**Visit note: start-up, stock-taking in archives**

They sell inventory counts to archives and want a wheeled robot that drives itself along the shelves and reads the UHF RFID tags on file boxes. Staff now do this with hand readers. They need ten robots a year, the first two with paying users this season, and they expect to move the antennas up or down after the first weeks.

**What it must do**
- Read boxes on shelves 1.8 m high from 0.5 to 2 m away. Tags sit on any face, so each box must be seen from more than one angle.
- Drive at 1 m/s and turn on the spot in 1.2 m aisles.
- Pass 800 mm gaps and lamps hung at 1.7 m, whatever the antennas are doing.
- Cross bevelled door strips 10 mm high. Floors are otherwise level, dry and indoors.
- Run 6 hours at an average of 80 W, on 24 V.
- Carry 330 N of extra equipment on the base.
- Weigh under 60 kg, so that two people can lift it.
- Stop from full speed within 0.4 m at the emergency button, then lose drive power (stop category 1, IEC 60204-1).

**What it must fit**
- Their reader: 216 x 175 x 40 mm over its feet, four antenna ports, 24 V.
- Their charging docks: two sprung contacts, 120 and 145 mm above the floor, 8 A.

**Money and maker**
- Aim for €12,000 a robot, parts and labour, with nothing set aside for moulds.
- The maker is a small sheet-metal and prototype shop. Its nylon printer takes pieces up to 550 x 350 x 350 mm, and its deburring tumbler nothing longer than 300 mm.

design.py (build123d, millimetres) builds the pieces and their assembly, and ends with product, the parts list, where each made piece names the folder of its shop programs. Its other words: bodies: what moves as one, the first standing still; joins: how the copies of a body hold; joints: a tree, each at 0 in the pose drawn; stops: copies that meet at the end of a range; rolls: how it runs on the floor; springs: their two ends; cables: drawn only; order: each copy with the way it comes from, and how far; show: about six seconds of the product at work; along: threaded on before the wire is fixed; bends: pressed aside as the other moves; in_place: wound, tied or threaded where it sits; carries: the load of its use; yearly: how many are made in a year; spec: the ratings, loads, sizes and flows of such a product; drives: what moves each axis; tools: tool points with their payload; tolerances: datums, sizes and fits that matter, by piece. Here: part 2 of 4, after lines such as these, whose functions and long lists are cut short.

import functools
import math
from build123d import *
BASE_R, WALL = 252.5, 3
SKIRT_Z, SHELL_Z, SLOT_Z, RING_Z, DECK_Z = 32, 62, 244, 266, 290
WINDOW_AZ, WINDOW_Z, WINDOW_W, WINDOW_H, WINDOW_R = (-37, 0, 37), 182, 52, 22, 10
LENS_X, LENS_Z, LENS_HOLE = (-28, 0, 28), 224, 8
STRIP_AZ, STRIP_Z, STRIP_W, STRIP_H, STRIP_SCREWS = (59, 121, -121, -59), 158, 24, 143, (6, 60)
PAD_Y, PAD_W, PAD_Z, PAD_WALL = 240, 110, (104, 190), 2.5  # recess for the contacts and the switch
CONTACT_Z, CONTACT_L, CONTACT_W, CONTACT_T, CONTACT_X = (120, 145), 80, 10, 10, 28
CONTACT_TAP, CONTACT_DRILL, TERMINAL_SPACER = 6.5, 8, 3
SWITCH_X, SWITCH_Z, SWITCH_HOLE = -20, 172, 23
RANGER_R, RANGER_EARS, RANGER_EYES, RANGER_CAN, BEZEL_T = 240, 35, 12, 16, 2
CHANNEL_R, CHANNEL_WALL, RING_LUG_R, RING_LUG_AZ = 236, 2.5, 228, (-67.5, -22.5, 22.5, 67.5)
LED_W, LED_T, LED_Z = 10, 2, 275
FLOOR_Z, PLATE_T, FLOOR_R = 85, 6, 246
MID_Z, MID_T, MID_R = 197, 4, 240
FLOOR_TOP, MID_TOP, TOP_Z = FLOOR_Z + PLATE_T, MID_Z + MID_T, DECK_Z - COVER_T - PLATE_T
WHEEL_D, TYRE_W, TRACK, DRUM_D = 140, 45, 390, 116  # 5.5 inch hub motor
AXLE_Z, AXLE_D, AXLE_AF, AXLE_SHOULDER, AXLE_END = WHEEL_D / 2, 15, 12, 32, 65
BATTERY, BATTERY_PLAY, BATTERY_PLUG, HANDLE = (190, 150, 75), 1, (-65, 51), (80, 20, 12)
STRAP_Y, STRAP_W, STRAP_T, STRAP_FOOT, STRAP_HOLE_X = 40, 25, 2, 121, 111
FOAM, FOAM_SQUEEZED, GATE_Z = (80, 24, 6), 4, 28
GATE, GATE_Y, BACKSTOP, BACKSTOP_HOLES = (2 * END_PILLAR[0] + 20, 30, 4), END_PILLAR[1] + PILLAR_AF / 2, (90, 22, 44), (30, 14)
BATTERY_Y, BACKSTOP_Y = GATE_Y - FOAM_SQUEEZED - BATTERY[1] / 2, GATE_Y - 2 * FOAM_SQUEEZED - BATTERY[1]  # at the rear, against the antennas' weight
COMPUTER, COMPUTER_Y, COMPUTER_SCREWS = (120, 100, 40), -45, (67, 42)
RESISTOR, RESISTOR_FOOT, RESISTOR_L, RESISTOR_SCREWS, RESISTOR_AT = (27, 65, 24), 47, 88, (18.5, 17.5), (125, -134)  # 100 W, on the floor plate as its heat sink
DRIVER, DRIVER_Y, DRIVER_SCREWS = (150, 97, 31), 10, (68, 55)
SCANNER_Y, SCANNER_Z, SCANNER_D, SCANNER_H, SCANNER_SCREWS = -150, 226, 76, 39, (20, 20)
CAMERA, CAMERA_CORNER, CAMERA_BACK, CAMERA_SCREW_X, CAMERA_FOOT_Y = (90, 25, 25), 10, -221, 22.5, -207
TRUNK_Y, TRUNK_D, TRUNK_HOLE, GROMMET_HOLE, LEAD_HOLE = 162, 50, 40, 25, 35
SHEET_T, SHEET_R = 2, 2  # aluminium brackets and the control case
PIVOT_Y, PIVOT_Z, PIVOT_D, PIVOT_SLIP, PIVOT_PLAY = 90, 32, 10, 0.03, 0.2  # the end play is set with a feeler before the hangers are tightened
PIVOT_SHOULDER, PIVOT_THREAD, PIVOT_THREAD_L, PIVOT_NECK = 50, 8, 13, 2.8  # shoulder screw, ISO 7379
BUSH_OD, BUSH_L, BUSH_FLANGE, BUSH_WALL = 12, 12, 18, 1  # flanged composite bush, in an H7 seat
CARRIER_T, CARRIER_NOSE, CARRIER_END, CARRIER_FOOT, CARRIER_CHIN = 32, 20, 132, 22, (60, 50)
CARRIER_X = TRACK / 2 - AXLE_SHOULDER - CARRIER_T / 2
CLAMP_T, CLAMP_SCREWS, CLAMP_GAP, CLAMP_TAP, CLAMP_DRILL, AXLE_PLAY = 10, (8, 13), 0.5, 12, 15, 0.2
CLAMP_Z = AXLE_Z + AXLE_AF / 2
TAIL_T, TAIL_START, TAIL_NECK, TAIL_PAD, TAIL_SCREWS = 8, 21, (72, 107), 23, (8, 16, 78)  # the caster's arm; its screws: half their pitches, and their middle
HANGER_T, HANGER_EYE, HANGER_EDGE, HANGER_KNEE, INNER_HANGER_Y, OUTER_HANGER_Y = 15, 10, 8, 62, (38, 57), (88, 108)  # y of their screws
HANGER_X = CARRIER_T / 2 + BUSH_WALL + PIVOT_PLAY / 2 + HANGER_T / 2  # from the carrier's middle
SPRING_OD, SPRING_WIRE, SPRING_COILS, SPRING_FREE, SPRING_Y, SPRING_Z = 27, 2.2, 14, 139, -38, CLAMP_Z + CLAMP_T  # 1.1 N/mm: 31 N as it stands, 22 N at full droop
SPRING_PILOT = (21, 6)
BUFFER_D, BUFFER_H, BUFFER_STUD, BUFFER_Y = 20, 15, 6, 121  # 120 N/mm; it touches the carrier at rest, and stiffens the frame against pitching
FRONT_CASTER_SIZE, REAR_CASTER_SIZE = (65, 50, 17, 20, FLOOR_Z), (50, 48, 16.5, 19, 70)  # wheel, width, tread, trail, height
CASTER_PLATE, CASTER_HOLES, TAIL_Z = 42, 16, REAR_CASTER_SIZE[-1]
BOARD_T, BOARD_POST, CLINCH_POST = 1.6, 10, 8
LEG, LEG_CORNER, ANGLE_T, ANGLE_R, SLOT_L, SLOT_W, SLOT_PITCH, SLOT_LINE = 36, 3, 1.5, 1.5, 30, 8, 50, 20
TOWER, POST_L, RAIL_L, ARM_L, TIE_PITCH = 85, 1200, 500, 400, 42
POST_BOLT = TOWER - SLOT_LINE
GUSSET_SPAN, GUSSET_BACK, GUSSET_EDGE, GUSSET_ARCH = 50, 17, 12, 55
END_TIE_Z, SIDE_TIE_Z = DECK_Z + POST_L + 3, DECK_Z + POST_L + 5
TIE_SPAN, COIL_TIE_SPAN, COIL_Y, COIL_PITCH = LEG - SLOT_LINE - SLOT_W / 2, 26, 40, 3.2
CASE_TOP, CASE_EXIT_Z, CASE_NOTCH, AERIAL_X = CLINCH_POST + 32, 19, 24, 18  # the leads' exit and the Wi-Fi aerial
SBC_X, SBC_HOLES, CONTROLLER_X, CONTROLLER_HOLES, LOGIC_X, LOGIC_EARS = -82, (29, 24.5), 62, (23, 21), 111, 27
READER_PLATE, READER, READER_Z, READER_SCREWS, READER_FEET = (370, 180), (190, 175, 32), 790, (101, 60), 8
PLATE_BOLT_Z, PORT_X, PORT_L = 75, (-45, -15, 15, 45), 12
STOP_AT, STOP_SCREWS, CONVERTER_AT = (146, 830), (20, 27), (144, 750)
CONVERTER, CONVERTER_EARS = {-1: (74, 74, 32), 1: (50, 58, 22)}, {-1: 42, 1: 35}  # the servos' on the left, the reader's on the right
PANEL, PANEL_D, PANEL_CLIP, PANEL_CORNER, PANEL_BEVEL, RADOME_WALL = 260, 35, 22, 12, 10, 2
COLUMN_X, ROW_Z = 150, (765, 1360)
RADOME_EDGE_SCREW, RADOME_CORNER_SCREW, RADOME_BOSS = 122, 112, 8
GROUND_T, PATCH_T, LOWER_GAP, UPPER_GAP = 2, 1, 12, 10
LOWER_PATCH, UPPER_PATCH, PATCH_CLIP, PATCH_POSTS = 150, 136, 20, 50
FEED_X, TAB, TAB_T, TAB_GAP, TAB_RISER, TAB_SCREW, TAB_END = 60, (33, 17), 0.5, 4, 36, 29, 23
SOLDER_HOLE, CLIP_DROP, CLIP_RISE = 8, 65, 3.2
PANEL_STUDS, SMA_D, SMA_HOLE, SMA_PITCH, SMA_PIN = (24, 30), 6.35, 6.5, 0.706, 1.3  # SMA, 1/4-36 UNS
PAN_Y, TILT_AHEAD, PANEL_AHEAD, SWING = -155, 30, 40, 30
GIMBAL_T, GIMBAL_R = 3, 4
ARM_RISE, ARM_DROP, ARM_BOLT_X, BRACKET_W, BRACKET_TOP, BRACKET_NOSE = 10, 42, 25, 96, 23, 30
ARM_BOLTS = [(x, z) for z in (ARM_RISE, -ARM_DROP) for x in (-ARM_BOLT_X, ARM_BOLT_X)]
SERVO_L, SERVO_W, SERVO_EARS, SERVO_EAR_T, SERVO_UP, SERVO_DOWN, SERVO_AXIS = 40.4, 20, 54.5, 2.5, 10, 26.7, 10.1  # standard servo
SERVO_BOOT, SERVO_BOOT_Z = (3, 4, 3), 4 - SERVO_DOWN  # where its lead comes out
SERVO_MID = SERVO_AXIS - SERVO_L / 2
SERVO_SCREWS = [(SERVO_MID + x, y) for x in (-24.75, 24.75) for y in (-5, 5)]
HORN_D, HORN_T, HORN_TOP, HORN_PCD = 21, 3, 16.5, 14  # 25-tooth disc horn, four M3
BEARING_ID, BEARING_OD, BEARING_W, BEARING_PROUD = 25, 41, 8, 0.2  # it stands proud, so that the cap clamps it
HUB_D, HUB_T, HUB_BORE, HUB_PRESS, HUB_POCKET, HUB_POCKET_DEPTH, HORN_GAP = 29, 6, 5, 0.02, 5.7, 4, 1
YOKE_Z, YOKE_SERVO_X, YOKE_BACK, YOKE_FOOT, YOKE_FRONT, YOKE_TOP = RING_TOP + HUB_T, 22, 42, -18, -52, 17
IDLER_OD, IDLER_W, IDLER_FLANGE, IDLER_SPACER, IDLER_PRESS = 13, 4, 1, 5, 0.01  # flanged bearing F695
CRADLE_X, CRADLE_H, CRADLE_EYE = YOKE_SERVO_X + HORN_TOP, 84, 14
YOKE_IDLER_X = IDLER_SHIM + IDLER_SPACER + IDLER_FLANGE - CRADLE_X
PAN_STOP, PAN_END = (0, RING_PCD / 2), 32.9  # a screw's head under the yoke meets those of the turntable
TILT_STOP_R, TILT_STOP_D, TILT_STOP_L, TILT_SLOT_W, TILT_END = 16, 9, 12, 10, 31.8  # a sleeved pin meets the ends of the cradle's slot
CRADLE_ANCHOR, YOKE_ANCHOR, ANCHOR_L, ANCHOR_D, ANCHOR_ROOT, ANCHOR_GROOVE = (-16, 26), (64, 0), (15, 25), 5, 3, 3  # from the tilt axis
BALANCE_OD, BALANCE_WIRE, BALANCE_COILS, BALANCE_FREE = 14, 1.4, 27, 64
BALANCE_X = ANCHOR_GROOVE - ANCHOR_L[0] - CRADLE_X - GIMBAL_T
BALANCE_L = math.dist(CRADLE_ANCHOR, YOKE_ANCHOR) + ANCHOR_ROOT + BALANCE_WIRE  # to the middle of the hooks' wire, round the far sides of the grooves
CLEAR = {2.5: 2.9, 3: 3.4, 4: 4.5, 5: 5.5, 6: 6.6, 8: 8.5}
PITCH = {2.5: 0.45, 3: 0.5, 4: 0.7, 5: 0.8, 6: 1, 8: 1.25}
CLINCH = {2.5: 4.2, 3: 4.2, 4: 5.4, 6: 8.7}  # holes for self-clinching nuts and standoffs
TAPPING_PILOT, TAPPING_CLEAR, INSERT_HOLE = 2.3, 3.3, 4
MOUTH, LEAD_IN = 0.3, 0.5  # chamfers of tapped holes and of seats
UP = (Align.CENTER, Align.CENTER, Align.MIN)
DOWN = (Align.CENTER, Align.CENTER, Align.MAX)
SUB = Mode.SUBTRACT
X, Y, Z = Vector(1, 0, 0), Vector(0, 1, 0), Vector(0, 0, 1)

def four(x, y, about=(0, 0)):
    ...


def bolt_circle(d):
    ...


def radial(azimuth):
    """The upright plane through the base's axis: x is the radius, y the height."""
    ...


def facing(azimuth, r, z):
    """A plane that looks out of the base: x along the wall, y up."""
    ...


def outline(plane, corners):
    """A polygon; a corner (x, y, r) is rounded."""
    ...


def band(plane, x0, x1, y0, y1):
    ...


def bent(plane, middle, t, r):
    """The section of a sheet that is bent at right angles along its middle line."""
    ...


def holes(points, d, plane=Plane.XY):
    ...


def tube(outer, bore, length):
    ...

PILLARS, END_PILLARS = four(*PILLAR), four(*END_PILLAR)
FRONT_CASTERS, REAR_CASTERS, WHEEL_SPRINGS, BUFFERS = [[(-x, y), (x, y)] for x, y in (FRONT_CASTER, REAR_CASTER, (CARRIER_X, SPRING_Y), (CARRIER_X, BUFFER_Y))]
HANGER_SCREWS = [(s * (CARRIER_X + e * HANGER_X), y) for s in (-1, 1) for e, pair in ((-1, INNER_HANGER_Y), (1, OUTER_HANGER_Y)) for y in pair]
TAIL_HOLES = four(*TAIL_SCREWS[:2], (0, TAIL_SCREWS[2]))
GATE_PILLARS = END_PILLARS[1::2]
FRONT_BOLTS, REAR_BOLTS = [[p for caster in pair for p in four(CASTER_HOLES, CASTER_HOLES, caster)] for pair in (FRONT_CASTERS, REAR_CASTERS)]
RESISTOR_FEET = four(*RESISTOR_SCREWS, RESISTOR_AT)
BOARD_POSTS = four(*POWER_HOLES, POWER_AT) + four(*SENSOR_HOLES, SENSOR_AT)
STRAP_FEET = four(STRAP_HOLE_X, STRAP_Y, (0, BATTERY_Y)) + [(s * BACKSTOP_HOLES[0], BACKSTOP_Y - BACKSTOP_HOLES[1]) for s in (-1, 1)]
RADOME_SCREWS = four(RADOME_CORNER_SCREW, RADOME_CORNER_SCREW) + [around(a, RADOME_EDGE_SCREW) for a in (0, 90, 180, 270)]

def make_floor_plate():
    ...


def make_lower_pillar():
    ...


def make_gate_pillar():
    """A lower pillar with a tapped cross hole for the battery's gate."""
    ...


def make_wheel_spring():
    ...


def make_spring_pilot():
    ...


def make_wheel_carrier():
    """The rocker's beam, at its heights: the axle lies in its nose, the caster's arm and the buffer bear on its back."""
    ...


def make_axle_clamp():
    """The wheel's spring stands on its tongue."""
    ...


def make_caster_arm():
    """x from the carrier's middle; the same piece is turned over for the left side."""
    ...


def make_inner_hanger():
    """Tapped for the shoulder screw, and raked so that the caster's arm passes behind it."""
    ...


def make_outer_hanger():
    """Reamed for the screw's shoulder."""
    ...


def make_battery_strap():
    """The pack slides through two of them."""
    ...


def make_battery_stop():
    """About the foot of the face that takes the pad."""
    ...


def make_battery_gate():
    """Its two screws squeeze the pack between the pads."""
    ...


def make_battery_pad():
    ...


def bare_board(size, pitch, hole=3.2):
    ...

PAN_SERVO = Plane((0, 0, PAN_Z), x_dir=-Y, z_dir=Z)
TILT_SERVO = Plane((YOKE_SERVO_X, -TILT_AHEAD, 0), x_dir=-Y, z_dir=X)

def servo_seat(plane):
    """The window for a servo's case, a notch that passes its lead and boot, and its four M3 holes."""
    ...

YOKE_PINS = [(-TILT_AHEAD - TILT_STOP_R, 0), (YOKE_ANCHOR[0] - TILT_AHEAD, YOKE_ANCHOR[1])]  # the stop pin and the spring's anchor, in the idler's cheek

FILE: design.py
def make_yoke():
    right, left, base, knee = YOKE_SERVO_X - GIMBAL_T / 2, YOKE_IDLER_X + GIMBAL_T / 2, YOKE_Z + GIMBAL_T / 2, YOKE_Z + GIMBAL_T + GIMBAL_R + 0.5
    with BuildPart() as yoke:
        extrude(bent(Plane.XZ, [(right, YOKE_TOP), (right, base), (left, base), (left, YOKE_TOP)], GIMBAL_T, GIMBAL_R), -YOKE_FRONT, both=True)
        extrude(outline(Plane.YZ, [(YOKE_BACK, YOKE_Z), (YOKE_BACK, YOKE_TOP, 8), (YOKE_FRONT, YOKE_TOP, 8), (YOKE_FRONT, knee + 2, 8), (YOKE_FOOT, knee), (YOKE_FOOT, YOKE_Z)]), CRADLE_X, both=True, mode=Mode.INTERSECT)
        extrude(servo_seat(TILT_SERVO), -GIMBAL_T, mode=SUB)
        extrude(holes([(-TILT_AHEAD, 0)], IDLER_OD - IDLER_PRESS, Plane.YZ.offset(YOKE_IDLER_X)), GIMBAL_T, mode=SUB)
        extrude(holes(YOKE_PINS, 4, Plane.YZ.offset(YOKE_IDLER_X)), GIMBAL_T, mode=SUB)
        for d, points in ((CLEAR[3], bolt_circle(HORN_PCD)), (HUB_BORE, [(0, 0)]), (3, [PAN_STOP])):
            extrude(holes(points, d, Plane.XY.offset(YOKE_Z)), GIMBAL_T, mode=SUB)
    return yoke.part


def make_cradle():
    """About the tilt axis."""
    arm, web, knee = CRADLE_X + GIMBAL_T / 2, GIMBAL_T / 2 - PANEL_AHEAD, GIMBAL_T + GIMBAL_R + 6 - PANEL_AHEAD
    with BuildPart() as cradle:
        extrude(bent(Plane.XY, [(arm, CRADLE_EYE), (arm, web), (-arm, web), (-arm, CRADLE_EYE)], GIMBAL_T, GIMBAL_R), CRADLE_H / 2, both=True)
        half = [(-PANEL_AHEAD, CRADLE_H / 2), (knee, CRADLE_H / 2, 6), (CRADLE_EYE, CRADLE_EYE, 10)]
        extrude(outline(Plane.YZ, half + [(c[0], -c[1], *c[2:]) for c in half[::-1]]), arm + GIMBAL_T, both=True, mode=Mode.INTERSECT)
        extrude(holes(four(*PANEL_STUDS), CLEAR[5], Plane.XZ), PANEL_AHEAD, mode=SUB)
        extrude(holes([(0, 0)], 32, Plane.XZ), PANEL_AHEAD, mode=SUB)
        extrude(holes(bolt_circle(HORN_PCD), CLEAR[3], Plane.YZ), arm + GIMBAL_T, mode=SUB)
        extrude(holes([(0, 0)], CLEAR[5], Plane.YZ), arm + GIMBAL_T, both=True, mode=SUB)
        with BuildSketch(Plane.YZ.offset(-CRADLE_X)):
            SlotArc(Edge.make_circle(TILT_STOP_R, start_angle=180 - SWING, end_angle=180 + SWING), TILT_SLOT_W)
            with Locations(CRADLE_ANCHOR):
                Circle(2)
        extrude(amount=-GIMBAL_T, mode=SUB)
    return cradle.part


def make_balance_spring():
    """Its coils, and a hook at each end as far as the middle of its wire."""
    outer, inner, hook = BALANCE_OD / 2, BALANCE_OD / 2 - BALANCE_WIRE, (BALANCE_OD - BALANCE_WIRE) / 2
    with BuildPart() as spring:
        revolve(band(Plane.XZ, inner, outer, 1.5 * hook, BALANCE_L - 1.5 * hook), Axis.Z)
        with BuildSketch(Plane.XZ):
            with Locations((0, hook), (0, BALANCE_L - hook)):
                Circle(outer)
                Circle(inner, mode=SUB)
            Rectangle(2 * BALANCE_OD, BALANCE_L, align=(Align.CENTER, Align.MIN), mode=Mode.INTERSECT)
        extrude(amount=BALANCE_WIRE / 2, both=True)
    return spring.part


# ---------------------------------------------------------------- antenna: z = 0 is its back, +z the way it looks
def panel_outline(inset, z=0):
    side, r = PANEL / 2 - inset, PANEL_CORNER + PANEL_BEVEL - inset
    short = PANEL / 2 - PANEL_CLIP - inset * math.tan(math.radians(22.5))
    return outline(Plane.XY.offset(z), [(x, y, r) for x, y in ((side, -short), (side, short), (short, side), (-short, side), (-side, short), (-side, -short), (-short, -side), (short, -side))])


def make_radome():
    with BuildPart() as room:
        extrude(panel_outline(RADOME_WALL), PANEL_D - RADOME_WALL)
        chamfer(room.edges().group_by(Axis.Z)[-1], PANEL_BEVEL - 1)
    with BuildPart() as skin:
        extrude(panel_outline(0), PANEL_D)
        chamfer(skin.edges().group_by(Axis.Z)[-1], PANEL_BEVEL)
    with BuildPart() as radome:
        add(skin.part)
        add(room.part, mode=SUB)
        bosses = Plane.XY.offset(GROUND_T)
        extrude(holes(RADOME_SCREWS, RADOME_BOSS, bosses), PANEL_D - GROUND_T)
        with BuildSketch(Plane.XY.offset(PANEL_D - 1)):  # ribs behind the face
            with GridLocations(PANEL / 3, 0, 2, 1):
                Rectangle(RADOME_WALL, PANEL - 2 * PANEL_BEVEL)
            with GridLocations(0, PANEL / 3, 1, 2):
                Rectangle(PANEL - 2 * PANEL_BEVEL, RADOME_WALL)
        extrude(amount=-4)
        add(skin.part, mode=Mode.INTERSECT)
        extrude(holes(RADOME_SCREWS, TAPPING_PILOT, bosses), 10, mode=SUB)
    return radome.part


def make_ground_plate():
    with BuildPart() as plate:
        extrude(panel_outline(RADOME_WALL + 0.4), GROUND_T)
        for d, points in ((CLEAR[3], RADOME_SCREWS + four(PATCH_POSTS, PATCH_POSTS)), (5, four(*PANEL_STUDS)), (CLEAR[4], [(0, 0)]), (SMA_HOLE, [(FEED_X, 0)])):
            extrude(holes(points, d), GROUND_T, mode=SUB)
    return plate.part


def patch(side, *more_holes):
    """Two clipped corners make the wave circular. The first antenna is trimmed to its band on an analyser."""
    half, short = side / 2, side / 2 - PATCH_CLIP
    with BuildPart() as part:
        extrude(outline(Plane.XY, [(half, -half, 1), (half, short, 1), (short, half, 1), (-half, half, 1), (-half, -short, 1), (-short, -half, 1)]), PATCH_T)
        for d, points in ((CLEAR[4], [(0, 0)]), *more_holes):
            extrude(holes(points, d), PATCH_T, mode=SUB)
    return part.part


def make_lower_patch():
    """The feed is soldered through its large hole."""
    return patch(LOWER_PATCH, (CLEAR[3], four(PATCH_POSTS, PATCH_POSTS) + [(TAB_SCREW, 0)]), (SOLDER_HOLE, [(FEED_X, 0)]))


def make_upper_patch():
    return patch(UPPER_PATCH)


def make_feed_tab():
    """Soldered to the socket's pin at its low end, screwed to the lower patch at its high end."""
    low, high = GROUND_T + TAB_GAP + TAB_T / 2, GROUND_T + LOWER_GAP - TAB_T / 2
    with BuildPart() as tab:
        extrude(bent(Plane.XZ, [(TAB_RISER + TAB[0], low), (TAB_RISER, low), (TAB_RISER, high), (TAB_END, high)], TAB_T, TAB_T), TAB[1] / 2, both=True)
        extrude(holes([(FEED_X, 0)], SMA_PIN + 0.1), PANEL_D, mode=SUB)
        extrude(holes([(TAB_SCREW, 0)], CLEAR[3]), PANEL_D, mode=SUB)
    return tab.part


# ---------------------------------------------------------------- standard parts
HEX_AF = {2.5: 5, 3: 5.5, 4: 7, 5: 8, 6: 10, 8: 13}
HEADS = {"cap": {3: (5.5, 3, 2.5), 4: (7, 4, 3), 5: (8.5, 5, 4), 6: (10, 6, 5)},
         "button": {2.5: (4.7, 1.3, 1.5), 3: (5.7, 1.65, 2), 4: (7.6, 2.2, 2.5), 5: (9.5, 2.75, 3), 6: (10.5, 3.3, 4)},
         "flanged": {3: (6.9, 1.65, 2)}, "pan": {2.9: (5.5, 2.4, 0), 3: (5.6, 2.4, 0)}}


def hexagon(af, z=0):
    with BuildSketch(Plane.XY.offset(z)) as sketch:
        RegularPolygon(af / 2, 6, major_radius=False)
    return sketch.sketch


@functools.cache
def screw(kind, d, length):
    across, high, key = HEADS[kind][d]
    crown = [(across / 2, high - 0.3), (across / 2 - 0.3, high)] if kind == "cap" else [(across / 2, 0.3 * high), (0.42 * across, 0.7 * high), (0.27 * across, high)]
    with BuildPart() as part:
        revolve(outline(Plane.XZ, [(0, -length), (0.38 * d, -length), (d / 2, 0.12 * d - length), (d / 2, 0), (across / 2, 0), *crown, (0, high)]), Axis.Z)
        if key:
            extrude(hexagon(key, high), -0.55 * high, mode=SUB)
        else:
            with Locations((0, 0, high)):
                Box(2.8, 0.7, 2.4, mode=SUB)
                Box(0.7, 2.8, 2.4, mode=SUB)
    return part.part


@functools.cache
def sunk_screw(d, length):
    with BuildPart() as part:
        revolve(outline(Plane.XZ, [(0, -length), (0.4 * d, -length), (d / 2, 0.1 * d - length), (d / 2, -0.62 * d), (1.12 * d, 0), (0, 0)]), Axis.Z)
        extrude(hexagon(2 * d / 3), -0.4 * d, mode=SUB)
    return part.part


@functools.cache
def hex_bolt(d, length, head, flange=0):
    with BuildPart() as part:
        extrude(hexagon(HEX_AF[d]), head)
        Cylinder(d / 2, length, align=DOWN)
        if flange:
            revolve(outline(Plane.XZ, [(0, 0), (flange / 2, 0), (flange / 2, 1.1), (HEX_AF[d] / 2 - 0.1, 2), (0, 2)]), Axis.Z)
    return part.part


@functools.cache
def nut(d, height, flange=0, collar=0, af=0):
    with BuildPart() as part:
        extrude(hexagon(af or HEX_AF[d]), height)
        if flange:
            revolve(outline(Plane.XZ, [(0, 0), (flange / 2, 0), (flange / 2, 1.1), (HEX_AF[d] / 2 - 0.1, 2), (0, 2)]), Axis.Z)
        if collar:
            Cylinder(0.46 * HEX_AF[d], height + collar, align=UP)
        Cylinder(d / 2, height + collar, align=UP, mode=SUB)
    return part.part


@functools.cache
def clinch_nut(d, across, height):
    with BuildPart() as part:
        Cylinder(across / 2, height, align=UP)
        Cylinder(CLINCH[d] / 2, 0.9, align=DOWN)
        Cylinder(d / 2, 2 * height, mode=SUB)
    return part.part


@functools.cache
def rod(d, length):
    with BuildPart() as part:
        Cylinder(d / 2, length, align=UP)
        chamfer(part.edges().sort_by(Axis.Z)[-1], 0.1 * d)
    return part.part


@functools.cache
def standoff(d, length, tail, depth):
    af, undercut = HEX_AF[d], 1.5 * PITCH[d]
    with BuildPart() as part:
        Cylinder(0.59 * af, length, align=UP)
        chamfer(part.edges().filter_by(GeomType.CIRCLE), 0.08 * af)
        with BuildSketch():
            RegularPolygon(af / 2, 6, major_radius=False, rotation=30)
        extrude(amount=length, mode=Mode.INTERSECT)
        with Locations((0, 0, length)):
            Cylinder(d / 2, depth, align=DOWN, mode=SUB)
        Cylinder(d / 2 - 0.65 * PITCH[d], undercut, align=DOWN)
        with Locations((0, 0, -undercut)):
            Cylinder(d / 2, tail - undercut, align=DOWN)
        chamfer(part.edges().group_by(Axis.Z)[0], 0.6 * PITCH[d])
    return part.part


def turned(*corners):
    with BuildPart() as part:
        revolve(outline(Plane.XZ, corners), Axis.Z)
    return part.part


def make_insert():
    return turned((1.5, 0), (INSERT_HOLE / 2, 0), (INSERT_HOLE / 2, -6), (1.5, -6))


def set_screw(d, length):
    with BuildPart() as part:
        Cylinder(d / 2, length, align=DOWN)
        chamfer(part.edges().sort_by(Axis.Z)[0], 0.1 * d)
        extrude(hexagon(d / 2), -0.6 * d, mode=SUB)
    return part.part


def make_pivot_bush():
    """z = 0 is the underside of its flange."""
    bore, outer, end = PIVOT_D / 2 + 0.02, BUSH_OD / 2, BUSH_WALL - BUSH_L
    return turned((bore, BUSH_WALL, 0.9), (BUSH_FLANGE / 2, BUSH_WALL), (BUSH_FLANGE / 2, 0), (outer, 0), (outer, end + 0.6), (outer - 0.2, end), (bore, end))


def make_pivot_screw():
    """z = 0 is the end of its shoulder."""
    shoulder, thread, neck, head, top = PIVOT_D / 2, PIVOT_THREAD / 2, 3.1, 8, PIVOT_SHOULDER + 7
    with BuildPart() as part:
        revolve(outline(Plane.XZ, [(0, -PIVOT_THREAD_L), (thread - 0.75, -PIVOT_THREAD_L), (thread, 0.75 - PIVOT_THREAD_L), (thread, -PIVOT_NECK), (neck, -PIVOT_NECK), (neck, 0), (shoulder - MOUTH, 0),
                                   (shoulder, MOUTH), (shoulder, PIVOT_SHOULDER), (head, PIVOT_SHOULDER), (head, top - 0.6), (head - 0.6, top), (0, top)]), Axis.Z)
        extrude(hexagon(5, top), -4.2, mode=SUB)
    return part.part


def spring_anchor(length):
    shank, root, groove = ANCHOR_D / 2, ANCHOR_ROOT / 2, length - ANCHOR_GROOVE
    with BuildPart() as anchor:
        revolve(outline(Plane.XZ, [(0, -5), (2, -5), (2, 0), (shank, 0), (shank, groove - 1.5), (root, groove - 0.8), (root, groove + 0.8), (shank, groove + 1.5), (shank, length), (0, length)]), Axis.Z)
        extrude(hexagon(HEX_AF[4]), 3)
    return anchor.part


def make_stop_pin():
    """Its sleeve lies between two collars."""
    collar, end = TILT_STOP_D / 2 - 0.5, TILT_STOP_L
    with BuildPart() as pin:
        revolve(outline(Plane.XZ, [(0, -5), (2, -5), (2, 0), (collar, 0), (collar, 1), (3, 1), (3, end - 1), (collar, end - 1), (collar, end), (0, end)]), Axis.Z)
        extrude(hexagon(3, TILT_STOP_L), -3, mode=SUB)
    return pin.part


def make_stop_sleeve():
    return turned((3, 1), (TILT_STOP_D / 2, 1), (TILT_STOP_D / 2, TILT_STOP_L - 1), (3, TILT_STOP_L - 1))


def make_buffer_plate():
    return turned((0, -BUFFER_STUD), (3, -BUFFER_STUD), (3, 0), (BUFFER_D / 2, 0), (BUFFER_D / 2, 2), (0, 2))


def make_buffer_rubber():
    return turned((0, 2), (BUFFER_D / 2, 2), (BUFFER_D / 2, BUFFER_H, 1.5), (0, BUFFER_H))


def make_grommet():
    bore, neck, flange = 9.5, GROMMET_HOLE / 2, 15.5
    return turned((bore, 2), (flange, 2, 1), (flange, 0), (neck, 0), (neck, -SHEET_T), (flange, -SHEET_T), (flange, -SHEET_T - 2, 1), (bore, -SHEET_T - 2))


def make_snap_bushing():
    neck, bore, under, end = LEAD_HOLE / 2 - 0.1, LEAD_HOLE / 2 - 1.5, -MID_T - 0.2, -MID_T - 4
    with BuildPart() as bushing:
        revolve(outline(Plane.XZ, [(bore, 1.6, 1), (neck + 2.1, 1.6), (neck + 2.1, 0), (neck, 0), (neck, under), (neck + 0.8, under), (neck - 0.4, end), (bore, end)]), Axis.Z)
        with Locations((0, 0, end)):
            with PolarLocations(neck, 8):
                Box(6, 1, -end - 0.5, align=UP, mode=SUB)
    return bushing.part


def make_coax_clip():
    with BuildPart() as clip:
        with BuildSketch():
            RectangleRounded(16, 16, 2)
        extrude(amount=1.5)
        extrude(holes([(0, CLIP_RISE)], 5.4, Plane.XZ), 4, both=True)
        extrude(holes([(0, CLIP_RISE)], 3, Plane.XZ), 4, both=True, mode=SUB)
        with Locations((0, 0, CLIP_RISE)):
            Box(2, 8, 3, align=UP, mode=SUB)
    return clip.part


BALL_CIRCLE, BALL_D, BALL_COUNT = 33, 4, 15


def pan_race(bore, outer):
    with BuildPart() as ring:
        with BuildSketch(Plane.XZ):
            with Locations(((bore + outer) / 4, BEARING_W / 2)):
                Rectangle((outer - bore) / 2, BEARING_W)
            chamfer(vertices(), 0.04 * BEARING_W)
            with Locations((BALL_CIRCLE / 2, BEARING_W / 2)):
                Circle(0.52 * BALL_D, mode=SUB)
                Rectangle(0.6 * BALL_D, BEARING_W / 2, align=(Align.CENTER, Align.MIN), mode=SUB)
        revolve(axis=Axis.Z)
    return ring.part


def make_pan_bearing_outer():
    return pan_race(BALL_CIRCLE + 0.6 * BALL_D, BEARING_OD)


def make_pan_bearing_inner():
    return pan_race(BEARING_ID, BALL_CIRCLE - 0.6 * BALL_D)


def make_pan_bearing_balls():
    with BuildPart() as balls:
        with BuildSketch(Plane.XZ):
            with Locations((BALL_CIRCLE / 2, BEARING_W / 2 + 0.2 * BALL_D)):
                Rectangle(0.35 * BALL_D, 0.8 * BALL_D)
        revolve(axis=Axis.Z)
        with Locations((0, 0, BEARING_W / 2)):
            with PolarLocations(BALL_CIRCLE / 2, BALL_COUNT):
                Sphere(BALL_D / 2)
    return balls.part

def make_idler_outer():
    """z = 0 is the underside of its flange."""
    end = IDLER_FLANGE - IDLER_W
    return turned((3.9, IDLER_FLANGE - 0.3), (5.2, IDLER_FLANGE - 0.3), (5.2, IDLER_FLANGE), (7.5, IDLER_FLANGE), (7.5, 0), (IDLER_OD / 2, 0), (IDLER_OD / 2, end, 0.3), (5.2, end), (5.2, end + 0.3), (3.9, end + 0.3))


def make_idler_inner():
    return turned((2.5, IDLER_FLANGE), (3.8, IDLER_FLANGE), (3.8, IDLER_FLANGE - IDLER_W), (2.5, IDLER_FLANGE - IDLER_W))


def make_servo_case():
    with BuildPart() as case:
        for length, z0, z1 in ((SERVO_L, -SERVO_DOWN, SERVO_UP), (SERVO_EARS, 0, SERVO_EAR_T)):
            with BuildSketch(Plane.XY.offset(z0)):
                with Locations((SERVO_MID, 0)):
                    RectangleRounded(length, SERVO_W, 1)
            extrude(amount=z1 - z0)
        extrude(holes(SERVO_SCREWS, 4.4), SERVO_EAR_T, mode=SUB)
        with Locations((SERVO_AXIS + SERVO_BOOT[0] / 2, 0, SERVO_BOOT_Z)):
            Box(*SERVO_BOOT)
        with Locations((0, 0, SERVO_UP)):
            Cylinder(6.5, 1.6, align=UP)
        with Locations((0, 0, SERVO_UP + 1.6)):
            Cylinder(3, 6, align=DOWN, mode=SUB)
    return case.part


def make_servo_output():
    """The splined shaft with its aluminium disc horn."""
    under = HORN_TOP - HORN_T
    with BuildPart() as output:
        revolve(outline(Plane.XZ, [(0, SERVO_UP - 4.3), (2.95, SERVO_UP - 4.3), (2.95, under - 1.4), (4.5, under - 1.4), (4.5, under), (HORN_D / 2, under), (HORN_D / 2, HORN_TOP - 0.3), (HORN_D / 2 - 0.3, HORN_TOP), (0, HORN_TOP)]), Axis.Z)
        extrude(holes(bolt_circle(HORN_PCD), 3, Plane.XY.offset(under)), HORN_T, mode=SUB)
    return output.part


# The hub motor: z points outward from the middle of the tyre. 27 slots, 30 poles and two 6003 bearings.
STACK, STATOR_R, SLOTS, POLES, SLOT_MID, SLOT_SIZE = 24, 50.5, 27, 30, 43, (12, 4)
MOTOR_BEARING, MOTOR_BEARING_Z = (17, 35, 10), (-23, 9)


def make_motor_stator():
    half, journal = STACK / 2, MOTOR_BEARING[0] / 2
    with BuildPart() as stator:
        revolve(outline(Plane.XZ, [(4, -AXLE_END), (AXLE_D / 2, -AXLE_END), (AXLE_D / 2, -AXLE_SHOULDER), (journal, -AXLE_SHOULDER), (journal, -13), (11, -13), (11, -3), (32, -3), (32, -half), (STATOR_R, -half),
                                   (STATOR_R, half), (32, half), (32, 3), (11, 3), (11, 9), (journal, 9), (journal, 19), (0, 19), (0, -8), (4, -8)]), Axis.Z)
        with PolarLocations(SLOT_MID, SLOTS):
            Box(*SLOT_SIZE, STACK, mode=SUB)
        with Locations(*[(0, s * (AXLE_AF / 2 + 2), -AXLE_END) for s in (-1, 1)]):
            Box(AXLE_D, 4, AXLE_END - AXLE_SHOULDER, align=UP, mode=SUB)
    return stator.part


def make_motor_winding():
    inner, outer = SLOT_MID - SLOT_SIZE[0] / 2 - 0.5, SLOT_MID + SLOT_SIZE[0] / 2 + 0.5
    with BuildPart() as winding:
        with PolarLocations(SLOT_MID, SLOTS):
            Box(*SLOT_SIZE, STACK)
        for s in (-1, 1):
            revolve(outline(Plane.XZ, [(inner, s * STACK / 2), (outer, s * STACK / 2), (outer, s * (STACK / 2 + 4), 3), (inner, s * (STACK / 2 + 4), 3)]), Axis.Z)
    return winding.part


def make_motor_encoder():
    return turned((13, -3), (30, -3), (30, -4.6), (24, -4.6), (24, -11), (19, -11), (19, -4.6), (13, -4.6))


def make_motor_bearing():
    bore, outer, wide = MOTOR_BEARING[0] / 2, MOTOR_BEARING[1] / 2, MOTOR_BEARING[2]
    return turned((bore, 0), (11, 0), (11, 0.5), (15, 0.5), (15, 0), (outer, 0, 0.3), (outer, wide, 0.3), (15, wide), (15, wide - 0.5), (11, wide - 0.5), (11, wide), (bore, wide))


def make_motor_rotor():
    rim, seat = DRUM_D / 2, MOTOR_BEARING[1] / 2 + 0.05
    return turned((0, 23), (rim - 6, 23), (rim, 21), (rim, -21), (rim - 4, -21), (rim - 4, 18), (22, 18), (22, 9), (seat, 9), (seat, 19.5), (0, 19.5))


def make_motor_magnets():
    with BuildPart() as magnets:
        revolve(band(Plane.XZ, STATOR_R + 0.5, DRUM_D / 2 - 4, -STACK / 2, STACK / 2), Axis.Z)
        with PolarLocations(STATOR_R + 1, POLES):
            Box(4, 1, STACK, mode=SUB)
    return magnets.part


def make_motor_cover():
    rim, seat = DRUM_D / 2, MOTOR_BEARING[1] / 2 + 0.05
    with BuildPart() as cover:
        revolve(outline(Plane.XZ, [(9, -25), (22, -25), (24, -23), (rim - 1, -23), (rim - 1, -21), (rim - 4, -21), (rim - 4, -18), (24, -18), (24, -12), (seat, -12), (seat, -23.5), (9, -23.5)]), Axis.Z)
        with Locations((0, 0, -23)):
            with PolarLocations(rim - 4, 6):
                Cylinder(2.7, 1.5, align=DOWN)
    return cover.part


def make_tyre():
    rim, tread, half = DRUM_D / 2, WHEEL_D / 2, TYRE_W / 2
    grooves = [p for z in (-7, 7) for p in ((tread, z - 1.5), (tread - 2, z - 1.5), (tread - 2, z + 1.5), (tread, z + 1.5))]
    return turned((rim, -half), (tread, -half, 7), *grooves, (tread, half, 7), (rim, half))


# The caster: its plate seats on z = 0 and its wheels trail toward +x.
def make_caster_mount():
    with BuildPart() as mount:
        with BuildSketch():
            RectangleRounded(CASTER_PLATE, CASTER_PLATE, 4)
        extrude(amount=-2)
        extrude(holes(four(CASTER_HOLES, CASTER_HOLES), 5), -2, mode=SUB)
        Cylinder(0.36 * CASTER_PLATE, 9, align=DOWN)
        Cylinder(4, 31.5, align=DOWN)
    return mount.part


def caster_body(size, hooded):
    d, wide, tread, trail, height = size
    axle, gap = [(trail, d / 2 - height)], wide - 2 * tread
    with BuildPart() as body:
        with BuildSketch(Plane.XZ):
            with Locations(*axle):
                Circle(d / 2 + 3 if hooded else d / 2 - 2)
                Rectangle(3 * d, 3 * d, rotation=35, align=(Align.CENTER, Align.MAX), mode=SUB)
        extrude(amount=wide / 2 - 0.5 if hooded else gap / 2, both=True)
        fillet(body.edges().filter_by(GeomType.CIRCLE), 1.5)
        with Locations((0, 0, -9.2)):
            Cylinder(gap / 2 + 1.5, d / 2, align=DOWN)
        extrude(holes(axle, 30, Plane.XZ), gap / 2, both=True)
        for s in (-1, 1):
            extrude(holes(axle, d + 2, Plane.XZ.offset(s * gap / 2)), s * tread, mode=SUB)
        extrude(holes(axle, 6, Plane.XZ), wide / 2 - 4, both=True)
        Cylinder(4.1, 31.7, align=DOWN, mode=SUB)
    return body.part


def caster_wheel(size, side):
    d, wide, tread, trail, height = size

    def across(y):
        return Location((trail, side * y, d / 2 - height), (90, 0, 0))

    with BuildPart() as wheel:
        with Locations(across((wide - tread + 0.3) / 2)):
            Cylinder(d / 2, tread - 0.3)
        fillet(wheel.edges().filter_by(GeomType.CIRCLE), 2.5)
        with Locations(across(wide / 2)):
            Cylinder(d / 2 - 7, 3, mode=SUB)
        with Locations(across(wide / 2 - 1.5)):
            Cylinder(6, 3)
        with Locations(across(0)):
            Cylinder(3.1, wide - 7.8, mode=SUB)
    return wheel.part


def make_caster_hood():
    return caster_body(REAR_CASTER_SIZE, True)


def make_caster_left_wheel():
    return caster_wheel(REAR_CASTER_SIZE, 1)


def make_caster_right_wheel():
    return caster_wheel(REAR_CASTER_SIZE, -1)


def make_front_caster_body():
    return caster_body(FRONT_CASTER_SIZE, False)


def make_front_caster_left_wheel():
    return caster_wheel(FRONT_CASTER_SIZE, 1)


def make_front_caster_right_wheel():
    return caster_wheel(FRONT_CASTER_SIZE, -1)


def make_battery():
    with BuildPart() as battery:
        Box(*BATTERY, align=UP)
        fillet(battery.edges(), 5)
        with BuildSketch(Plane.XY.offset(BATTERY_PLUG[1])):  # the handle, at the rear
            with Locations((0, BATTERY[1] / 2)):
                RectangleRounded(HANDLE[0], 2 * HANDLE[1], 10)
                RectangleRounded(HANDLE[0] - 8, 2 * HANDLE[1] - 8, 6, mode=SUB)
        extrude(amount=HANDLE[2] / 2, both=True)
        with BuildSketch(Plane.XZ.offset(-BATTERY[1] / 2)):  # XT60 socket
            with Locations(BATTERY_PLUG):
                RectangleRounded(16, 8, 2)
        extrude(amount=-3)
    return battery.part


def cased_unit(size, flange, screws, hole, fins=0, t=2):
    """A closed electronic unit on a flange with fixing holes, finned on top."""
    with BuildPart() as unit:
        with BuildSketch():
            RectangleRounded(*size[:2], 3)
        extrude(amount=size[2])
        with BuildSketch():
            RectangleRounded(*flange, 3)
        extrude(amount=t)
        extrude(holes(screws, hole), t, mode=SUB)
        if fins:
            with Locations((0, 0, size[2])):
                with GridLocations(size[0] / (fins + 1), 0, fins, 1):
                    Box(size[0] / (fins + 1) / 2, size[1], 5, align=DOWN, mode=SUB)
    return unit.part


def make_computer():
    return cased_unit(COMPUTER, (2 * COMPUTER_SCREWS[0] + 12, COMPUTER[1]), four(*COMPUTER_SCREWS), CLEAR[4], 11)


def make_motor_driver():
    return cased_unit(DRIVER, (DRIVER[0], 2 * DRIVER_SCREWS[1] + 12), four(*DRIVER_SCREWS), CLEAR[4], 13)


def make_brake_resistor():
    """A finned aluminium housing with a solder terminal at each end."""
    with BuildPart() as resistor:
        add(cased_unit(RESISTOR, (RESISTOR_FOOT, RESISTOR[1]), four(*RESISTOR_SCREWS), CLEAR[4], 4))
        extrude(holes([(0, RESISTOR[2] / 2)], 3, Plane.XZ), RESISTOR_L / 2, both=True)
    return resistor.part


def converter(side):
    ears = CONVERTER_EARS[side]
    return cased_unit(CONVERTER[side], (16, 2 * ears + 12), [(0, -ears), (0, ears)], CLEAR[4], 7)


def make_servo_converter():
    return converter(-1)


def make_reader_converter():
    return converter(1)


def make_logic_converter():
    return cased_unit((28, 44, 18), (12, 2 * LOGIC_EARS + 10), [(0, -LOGIC_EARS), (0, LOGIC_EARS)], CLEAR[3], 3)


PORT_Z = READER_FEET + READER[2] / 2


def make_reader():
    """It stands on two rails, clear of the plate's bolts; four RP-TNC ports look down."""
    with BuildPart() as reader:
        with Locations((0, 0, READER_FEET)):
            Box(*READER, align=UP)
        with Locations((0, 0, READER_FEET + READER[2])):
            with GridLocations(12, 0, 14, 1):
                Box(6, READER[1], 5, align=DOWN, mode=SUB)
        for s in (-1, 1):
            edge = READER[0] / 2
            rail = [(edge - 10, 0), (edge + 13, 0), (edge + 13, 2), (edge, 2), (edge, READER_FEET), (edge - 10, READER_FEET)]
            extrude(outline(Plane.XZ, [(s * x, z) for x, z in rail]), READER[1] / 2, both=True)
        extrude(holes(four(*READER_SCREWS), CLEAR[4]), 2, mode=SUB)
        extrude(holes([(x, PORT_Z) for x in PORT_X], 11.1, Plane.XZ.offset(READER[1] / 2)), PORT_L)
    return reader.part


def make_reader_plug():
    """z = 0 is the end of the port."""
    return turned((0, 0), (5.55, 0), (5.55, -8), (7.3, -8), (7.3, 6), (4.5, 8), (4.5, 12), (2.4, 12), (2.4, 20), (0, 20))


def make_sma_socket():
    return turned((0, -9), (SMA_D / 2, -9), (SMA_D / 2, GROUND_T), (4.5, GROUND_T), (4.5, GROUND_T + 1.5), (SMA_PIN / 2, GROUND_T + 1.5), (SMA_PIN / 2, 8), (0, 8))


def make_aerial():
    """It stands on its socket, toward -z."""
    return turned((SMA_D / 2, -4), (4.5, -4), (4.5, -13), (4, -14), (3.5, -54, 2.5), (0, -54), (0, -9), (SMA_D / 2, -9))


def make_sma_plug():
    with BuildPart() as plug:
        extrude(hexagon(8, -4), -6)
        with Locations((0, 0, -4)):
            Cylinder(SMA_D / 2, 5, align=DOWN, mode=SUB)
        with Locations((0, 0, -13.5)):
            Box(7, 7, 7)
        extrude(holes([(0, -13.5)], 4.6, Plane.XZ), 16)
    return plug.part


def make_scanner():
    with BuildPart() as scanner:
        revolve(outline(Plane.XZ, [(0, 0), (SCANNER_D / 2, 0), (SCANNER_D / 2, 17), (SCANNER_D / 2 - 2, 19), (SCANNER_D / 2 - 3, SCANNER_H, 3), (0, SCANNER_H)]), Axis.Z)
        extrude(holes(four(*SCANNER_SCREWS), 3), 6, mode=SUB)
    return scanner.part


def make_depth_camera():
    """z = 0 is its back."""
    with BuildPart() as camera:
        with BuildSketch():
            RectangleRounded(*CAMERA[:2], CAMERA_CORNER)
        extrude(amount=CAMERA[2])
        extrude(holes([(x, 0) for x in LENS_X], 7, Plane.XY.offset(CAMERA[2])), -1, mode=SUB)
        extrude(holes([(-CAMERA_SCREW_X, 0), (CAMERA_SCREW_X, 0)], 3), 6, mode=SUB)
    return camera.part


def make_ranger():
    with BuildPart() as ranger:
        with Locations((0, 0, -BEZEL_T)):
            Box(2 * RANGER_EARS + 10, WINDOW_H, BOARD_T, align=DOWN)
            Box(44, WINDOW_H - 4, 9, align=DOWN)
        extrude(holes([(-RANGER_EYES, 0), (RANGER_EYES, 0)], RANGER_CAN, Plane.XY.offset(-BEZEL_T)), 13)
        extrude(holes([(-RANGER_EARS, 0), (RANGER_EARS, 0)], TAPPING_CLEAR), -9, mode=SUB)
    return ranger.part


def make_led_strip():
    seat = CHANNEL_R + CHANNEL_WALL
    with BuildPart() as strip:
        revolve(band(radial(-89), seat, seat + LED_T, LED_Z - LED_W / 2, LED_Z + LED_W / 2), Axis.Z, 178)
    return strip.part


def make_main_switch():
    with BuildPart() as switch:
        revolve(outline(Plane.XZ, [(0, -17), (SWITCH_HOLE / 2 - 0.1, -17), (SWITCH_HOLE / 2 - 0.1, -PAD_WALL - 3), (SWITCH_HOLE / 2 + 0.4, -PAD_WALL), (SWITCH_HOLE / 2 - 0.1, -PAD_WALL),
                                   (SWITCH_HOLE / 2 - 0.1, 0), (13, 0), (13, 2.2, 1), (9.6, 2.2), (9.6, 3.5), (0, 5)]), Axis.Z)
        with Locations((0, -3.5, -17), (0, 3.5, -17)):
            Box(6.3, 0.8, 8, align=DOWN)
    return switch.part


def make_ring_terminal():
    with BuildPart() as terminal:
        with BuildSketch():
            Circle(3.3)
            Rectangle(5.3, 3.4, align=(Align.MIN, Align.CENTER))
            Circle(1.6, mode=SUB)
        extrude(amount=0.8)
        extrude(holes([(0, 2)], 4, Plane.YZ.offset(4.7)), 4.8)
        extrude(holes([(0, 2)], 2.4, Plane.YZ.offset(4.7)), 4.8, mode=SUB)
    return terminal.part


def make_terminal_sleeve():
    with BuildPart() as sleeve:
        extrude(holes([(0, 2)], 4.9, Plane.YZ.offset(5.5)), 10.5)
        fillet(sleeve.edges().filter_by(GeomType.CIRCLE).sort_by(Axis.X)[-1], 0.2)
        extrude(holes([(0, 2)], 4.06, Plane.YZ.offset(5.5)), 10.5, mode=SUB)
    return sleeve.part


def make_single_board_computer():
    """85 x 56, with M2.5 holes on 58 x 49."""
    with BuildPart() as computer:
        with BuildSketch():
            RectangleRounded(85, 56, 3)
        extrude(amount=BOARD_T)
        extrude(holes(four(*SBC_HOLES, (-10, 0)), 2.7), BOARD_T, mode=SUB)
        for x, y, size in ((-10, 24.5, (51, 5, 8.5)), (-12, 2, (15, 15, 9)), (32, 18, (21, 16, 13.5)), (34, -1, (17, 14, 15.5)), (34, -19, (17, 14, 15.5))):
            with Locations((x, y, BOARD_T)):
                Box(*size, align=UP)
    return computer.part


def make_main_controller():
    with BuildPart() as controller:
        add(bare_board((56, 50), CONTROLLER_HOLES, 2.7))
        for x, y, size in ((-18, 0, (20, 32, 13)), (6, 0, (20, 30, 3)), (22, 0, (5, 26, 8.5))):
            with Locations((x, y, BOARD_T)):
                Box(*size, align=UP)
    return controller.part


STOP_BOX, STOP_BASE_H, STOP_H, STOP_WALL = 68, 27, 53, 2.5


def make_stop_base():
    with BuildPart() as base:
        for inset, mode in ((0, Mode.ADD), (STOP_WALL, SUB)):
            with BuildSketch(Plane.XY.offset(inset)):
                RectangleRounded(STOP_BOX - 2 * inset, STOP_BOX - 2 * inset, 5 - inset / 2)
            extrude(amount=STOP_BASE_H - inset, mode=mode)
        extrude(holes(four(*STOP_SCREWS), CLEAR[4]), STOP_WALL, mode=SUB)
        extrude(holes([(0, STOP_BASE_H / 2)], 12, Plane.XZ.offset(STOP_BOX / 2)), 12)  # cable gland
    return base.part


def make_stop_lid():
    with BuildPart() as lid:
        for inset, mode in ((0, Mode.ADD), (STOP_WALL, SUB)):
            with BuildSketch(Plane.XY.offset(STOP_BASE_H)):
                RectangleRounded(STOP_BOX - 2 * inset, STOP_BOX - 2 * inset, 5 - inset / 2)
            extrude(amount=STOP_H - STOP_BASE_H - inset, mode=mode)
        fillet(lid.edges().group_by(Axis.Z)[-1], 2)
    return lid.part


def make_stop_button():
    return turned((0, STOP_H), (14.75, STOP_H), (14.75, STOP_H + 11), (9, STOP_H + 11), (9, STOP_H + 20), (20, STOP_H + 20, 1.5), (20, STOP_H + 39, 9), (0, STOP_H + 39))


def cable_tie(width, length, tail):
    with BuildPart() as tie:
        with BuildSketch():
            RectangleRounded(width + 2.4, length + 2.4, 2.2)
            RectangleRounded(width, length, 1, mode=SUB)
            with Locations((width / 2 + 3, 0)):
                Rectangle(4.6, 6)
                Rectangle(tail, 1.2, align=(Align.MIN, Align.CENTER))
        extrude(amount=1.8, both=True)
    return tie.part


def make_post_tie():
    """Through a slot and round the edge of a post's leg, with a coaxial lead outside and two servo leads inside."""
    return cable_tie(7, TIE_SPAN, 60)


def make_lead_tie():
    """The same round the leads on a rear post, with its tail cut off."""
    return cable_tie(6.5, TIE_SPAN, 3)


def make_arm_tie():
    """The same round a tilt servo's lead on the upper cross arm."""
    return cable_tie(4.2, TIE_SPAN, 3)


def make_coil_tie():
    """Through a slot, aslant, and round the turns of a coil beside the post."""
    return cable_tie(8, COIL_TIE_SPAN, 45)


# ---------------------------------------------------------------- places
def seat(at, axis, x=None):
    """A place whose z runs along the axis."""
    return Location(Plane(at, x_dir=x, z_dir=axis))


def on(points, z, way=1):
    return [seat((x, y, z), Z * way, X) for x, y in points]


def each(frames, places):
    return [frame * place for frame in frames for place in places]


def angle_at(heel, leg, other_leg):
    return seat(heel, other_leg, leg.cross(other_leg))


def gusset_at(corner, out, along, up):
    """Its first face lies at corner, and its thickness runs along out."""
    return seat(corner, out, along if out.cross(along).dot(up) > 0 else up)


SIDES = (-1, 1)
HALVES = [Rot(0, 0, 0), Rot(0, 0, 180)]
CARRIERS = [Pos(s * CARRIER_X, 0, 0) for s in SIDES]
PIVOTS = [seat((s * CARRIER_X, PIVOT_Y, PIVOT_Z), X * s, Y) for s in SIDES]  # z runs outward from the carrier's middle
SPRING_SEATS = on(WHEEL_SPRINGS, SPRING_Z) + on(WHEEL_SPRINGS, MID_Z, -1)
MOTORS = [seat((s * TRACK / 2, 0, AXLE_Z), X * s, Y * s) for s in SIDES]
FRONT_AT, REAR_AT = [[Pos(x, y, z) * Rot(0, 0, 90) for x, y in pair] for pair, z in ((FRONT_CASTERS, FLOOR_Z), (REAR_CASTERS, TAIL_Z))]
CASTER_BOLTS = on(FRONT_BOLTS, FLOOR_Z - 2, -1) + on(REAR_BOLTS, TAIL_Z - 2, -1)
WINDOWS = [Location(facing(a, RANGER_R, WINDOW_Z)) for a in WINDOW_AZ]
STRIPS = [Location(facing(a, BASE_R, STRIP_Z)) for a in STRIP_AZ]
BATTERY_ENDS = [seat((0, y, FLOOR_TOP + GATE_Z), Y * s, X) for y, s in ((BACKSTOP_Y, 1), (GATE_Y, -1))]  # each looks at the pack
CONTACTS = [Location(facing(180, PAD_Y, z)) for z in CONTACT_Z]
TERMINALS = each(CONTACTS, on([(0, 0)], -TERMINAL_SPACER, -1))  # clamped on a brass spacer, so that no contact bears on the plastic
CAMERA_AT = seat((0, CAMERA_BACK, LENS_Z), -Y, X)
CASE_AT = Pos(0, TRUNK_Y, DECK_Z)
AERIAL_AT = CASE_AT * seat((AERIAL_X, 0, CASE_TOP + SHEET_T), -Z, X)
PLATE_AT = seat((0, TOWER + SHEET_T, READER_Z), -Y, X)  # its +z faces forward
READER_AT = seat((0, TOWER + SHEET_T, READER_Z), Y, -X)
STOP_PLACE = seat((STOP_AT[0], TOWER + SHEET_T, STOP_AT[1]), Y, -X)
UNIT_AT = [(s * COLUMN_X, PAN_Y, z) for z in ROW_Z for s in SIDES]
UNIT_NAMES = [f"{row} {side}" for row in ("lower", "upper") for side in ("left", "right")]
UNITS = [Pos(*at) for at in UNIT_AT]
SERVOS = each(UNITS, [Location(PAN_SERVO), Location(TILT_SERVO)])
IDLERS = each(UNITS, [seat((YOKE_IDLER_X, -TILT_AHEAD, 0), -X)])
TILT_STOPS = each(UNITS, [seat((YOKE_IDLER_X, *YOKE_PINS[0]), -X)])
BALANCE_FROM, BALANCE_TO = [Vector(BALANCE_X, y - TILT_AHEAD, z) for y, z in (CRADLE_ANCHOR, YOKE_ANCHOR)]
BALANCE_AT = seat(BALANCE_FROM, BALANCE_TO - BALANCE_FROM, X) * Pos(0, 0, -(ANCHOR_ROOT + BALANCE_WIRE) / 2) * Rot(0, 0, 90)
PANELS = [seat((x, y - TILT_AHEAD - PANEL_AHEAD, z), -Y, X * (x / COLUMN_X)) for x, y, z in UNIT_AT]  # the feed lies outboard
FEEDS = [seat((x + FEED_X * x / COLUMN_X, y - TILT_AHEAD - PANEL_AHEAD, z), -Y, X) for x, y, z in UNIT_AT]
STAYS = [seat((x, -TOWER + GIMBAL_T * (x > 0), z), Y * (-x / COLUMN_X), X * (x / COLUMN_X)) for x, _, z in UNIT_AT[:2]]
BRACKET_BOLTS = [seat((x + dx, -TOWER + GIMBAL_T * (z == ROW_Z[0] and dz > 0), z + dz), Y) for x, _, z in UNIT_AT for dx, dz in ARM_BOLTS]
LOWER_PATCH_Z = GROUND_T + LOWER_GAP
UPPER_PATCH_Z = LOWER_PATCH_Z + PATCH_T + UPPER_GAP

FOOT_BOLT_Z, HEAD_BOLT_Z = DECK_Z + SLOT_LINE, SIDE_TIE_Z - SLOT_LINE
POSTS = [angle_at((x, y, DECK_Z + POST_L / 2), X * (-x / TOWER), Y * (-y / TOWER)) for x, y in four(TOWER, TOWER)]
RAILS = [angle_at((0, -TOWER - ANGLE_T, DECK_Z), -Y, Z), angle_at((0, TOWER, DECK_Z), Y, Z)]
ARMS = [angle_at((0, -TOWER, z + bolt + s * SLOT_LINE), -Y, Z * -s) for z in ROW_Z for s, bolt in ((1, ARM_RISE), (-1, -ARM_DROP))]
TIES = [*[angle_at((s * (TOWER + ANGLE_T), 0, DECK_Z), X * s, Z) for s in SIDES],
        *[angle_at((s * (TOWER + 2 * ANGLE_T), 0, SIDE_TIE_Z), X * -s, -Z) for s in SIDES],
        *[angle_at((0, s * (TOWER + ANGLE_T), END_TIE_Z), Y * -s, -Z) for s in SIDES],
        angle_at((0, TOWER, ROW_Z[1] + ARM_RISE + SLOT_LINE), Y, -Z)]
CORNERS = [(Vector(s * TOWER, e * POST_BOLT, z), X * s, Y * -e, Z * up) for s in SIDES for z, up in ((FOOT_BOLT_Z, 1), (HEAD_BOLT_Z, -1)) for e in SIDES]
CORNERS.append((Vector(-POST_BOLT, -TOWER, FOOT_BOLT_Z), -Y, X, Z))
# Each mast bolt: a point on the tower's face, the way out, and how far out the head and the nut bear.
MAST_BOLTS = [bolt for at, out, along, up in CORNERS for bolt in
              ((at, out, 2 * ANGLE_T, -ANGLE_T), (at + along * GUSSET_SPAN, out, 2 * ANGLE_T, 0), (at + up * GUSSET_SPAN, out, ANGLE_T, -ANGLE_T))]
MAST_BOLTS.append((Vector(POST_BOLT, -TOWER, FOOT_BOLT_Z), -Y, 2 * ANGLE_T, -ANGLE_T))
for e, z, t in [(1, FOOT_BOLT_Z, ANGLE_T), *[(e, END_TIE_Z - SLOT_LINE, ANGLE_T) for e in SIDES], *[(-1, z + bolt, ANGLE_T) for z in ROW_Z for bolt in (ARM_RISE, -ARM_DROP)],
                (1, ROW_Z[1] + ARM_RISE, ANGLE_T), *[(1, READER_Z + s * PLATE_BOLT_Z, SHEET_T) for s in SIDES]]:
    MAST_BOLTS += [(Vector(s * POST_BOLT, e * TOWER, z), Y * e, t, -ANGLE_T) for s in SIDES]
TIE_MID, ARM_TOP = LEG - TIE_SPAN / 2, ARM_RISE + SLOT_LINE
TIE_X, TIE_Y = TOWER - 0.25, TIE_MID - TOWER
POST_TIES = [(-1, 1115), (-1, 915), (1, 1065), (1, 915)]
LEAD_TIES = [(s, z) for s in SIDES for z in (465, 615)]
COILS = {"middle": (1, 1, 1020, 75), "left": (-1, -1, 520, 120), "right": (1, 1, 520, 60)}  # the post, the tie's height, and its angle on the coil

if __name__ == "__main__":
    spacer, clinch_post = functools.cache(tube), tube(CLINCH[3], 3, CLINCH_POST)
    assembly = Compound(children=[
        Pos(0, 0, FLOOR_Z) * make_floor_plate(),  # Floor plate-1
        *each(FRONT_AT, [make_caster_mount()]),  # Front caster mount
        *each(FRONT_AT, [make_front_caster_body()]),  # Front caster body
        *each(FRONT_AT, [make_front_caster_left_wheel()]),  # Front caster left wheel
        *each(FRONT_AT, [make_front_caster_right_wheel()]),  # Front caster right wheel
        *each(REAR_AT, [make_caster_mount()]),  # Caster mount
        *each(REAR_AT, [make_caster_hood()]),  # Caster hood
        *each(REAR_AT, [make_caster_left_wheel()]),  # Caster left wheel
        *each(REAR_AT, [make_caster_right_wheel()]),  # Caster right wheel
        *each(CASTER_BOLTS, [tube(9, 4.3, 0.8)]),  # Caster washer
        *each(CASTER_BOLTS, [Pos(0, 0, 0.8) * hex_bolt(4, 8, 2.8)]),  # Caster bolt
        *each(CARRIERS, [make_wheel_carrier()]),  # Wheel carrier
        *each([seat((s * CARRIER_X, 0, TAIL_Z + TAIL_T * (s < 0)), Z * s, X * s) for s in SIDES], [make_caster_arm()]),  # Caster arm
        *each(each(CARRIERS, on(TAIL_HOLES, TAIL_Z + TAIL_T)), [screw("button", 6, 20)]),  # Caster arm screw
        *each(each(PIVOTS, [seat(Z * s * CARRIER_T / 2, Z * s, X) for s in SIDES]), [make_pivot_bush()]),  # Pivot bush
        *each([Pos(s * (CARRIER_X - HANGER_X), 0, 0) for s in SIDES], [make_inner_hanger()]),  # Inner hanger
        *each([Pos(s * (CARRIER_X + HANGER_X), 0, 0) for s in SIDES], [make_outer_hanger()]),  # Outer hanger
        *each(PIVOTS, [Pos(0, 0, HANGER_T / 2 - HANGER_X) * make_pivot_screw()]),  # Pivot screw
        *each(on(HANGER_SCREWS, FLOOR_TOP), [screw("cap", 6, 16)]),  # Hanger screw
        *each(on(BUFFERS, FLOOR_Z, -1), [make_buffer_plate()]),  # Buffer plate
        *each(on(BUFFERS, FLOOR_Z, -1), [make_buffer_rubber()]),  # Buffer rubber
        *each(MOTORS, [make_motor_stator()]),  # Hub motor stator
        *each(MOTORS, [make_motor_winding()]),  # Hub motor winding
        *each(MOTORS, [make_motor_encoder()]),  # Hub motor encoder
        *each(each(MOTORS, [Pos(0, 0, z) for z in MOTOR_BEARING_Z]), [make_motor_bearing()]),  # Hub motor bearing
        *each(MOTORS, [make_motor_rotor()]),  # Hub motor rotor
        *each(MOTORS, [make_motor_magnets()]),  # Hub motor magnets
        *each(MOTORS, [make_motor_cover()]),  # Hub motor cover
        *each(MOTORS, [make_tyre()]),  # Tyre
        *each(CARRIERS, [Pos(0, 0, CLAMP_Z) * make_axle_clamp()]),  # Axle clamp
        *each(each(CARRIERS, on(four(*CLAMP_SCREWS), SPRING_Z)), [screw("cap", 5, 20)]),  # Clamp screw
        *each(on(WHEEL_SPRINGS, SPRING_Z), [make_wheel_spring()]),  # Wheel spring
        *each(SPRING_SEATS, [make_spring_pilot()]),  # Spring pilot
        *each(SPRING_SEATS, [Pos(0, 0, SPRING_PILOT[1]) * screw("cap", 6, 12)]),  # Pilot screw

        *each(on(PILLARS + END_PILLARS[0::2], FLOOR_TOP), [make_lower_pillar()]),  # Lower pillar
        *each(on(GATE_PILLARS, FLOOR_TOP), [make_gate_pillar()]),  # Gate pillar
        *each(on(END_PILLARS, FLOOR_Z, -1) + on(END_PILLARS, MID_TOP), [screw("cap", 6, 16)]),  # Pillar screw
        *each(on(PILLARS, FLOOR_Z + 0.03, -1), [sunk_screw(6, 16)]),  # Floor plate screw
        Pos(0, BATTERY_Y, FLOOR_TOP) * make_battery(),  # Battery-1
        *each(BATTERY_ENDS, [make_battery_pad()]),  # Battery pad
        *each(on([(0, BATTERY_Y + s * STRAP_Y) for s in SIDES], FLOOR_TOP), [make_battery_strap()]),  # Battery strap
        Pos(0, BACKSTOP_Y, FLOOR_TOP) * make_battery_stop(),  # Battery stop-1
        *each(on(STRAP_FEET, FLOOR_TOP + STRAP_T), [screw("cap", 5, 8)]),  # Strap screw
        BATTERY_ENDS[1] * Pos(0, 0, -GATE[2]) * make_battery_gate(),  # Battery gate-1
        *each([seat((x, GATE_Y + GATE[2], FLOOR_TOP + GATE_Z), Y) for x, _ in GATE_PILLARS], [screw("button", 5, 16)]),  # Gate screw
        Pos(0, COMPUTER_Y, FLOOR_TOP) * make_computer(),  # Navigation computer-1
        Pos(*RESISTOR_AT, FLOOR_TOP) * make_brake_resistor(),  # Brake resistor-1
        *each(on(four(*COMPUTER_SCREWS, (0, COMPUTER_Y)) + RESISTOR_FEET, FLOOR_TOP + 2) + on(four(*DRIVER_SCREWS, (0, DRIVER_Y)), MID_TOP + 2), [screw("button", 4, 8)]),  # Unit screw
        *each(on(BOARD_POSTS, FLOOR_TOP), [standoff(3, BOARD_POST, 6, 6)]),  # Board standoff
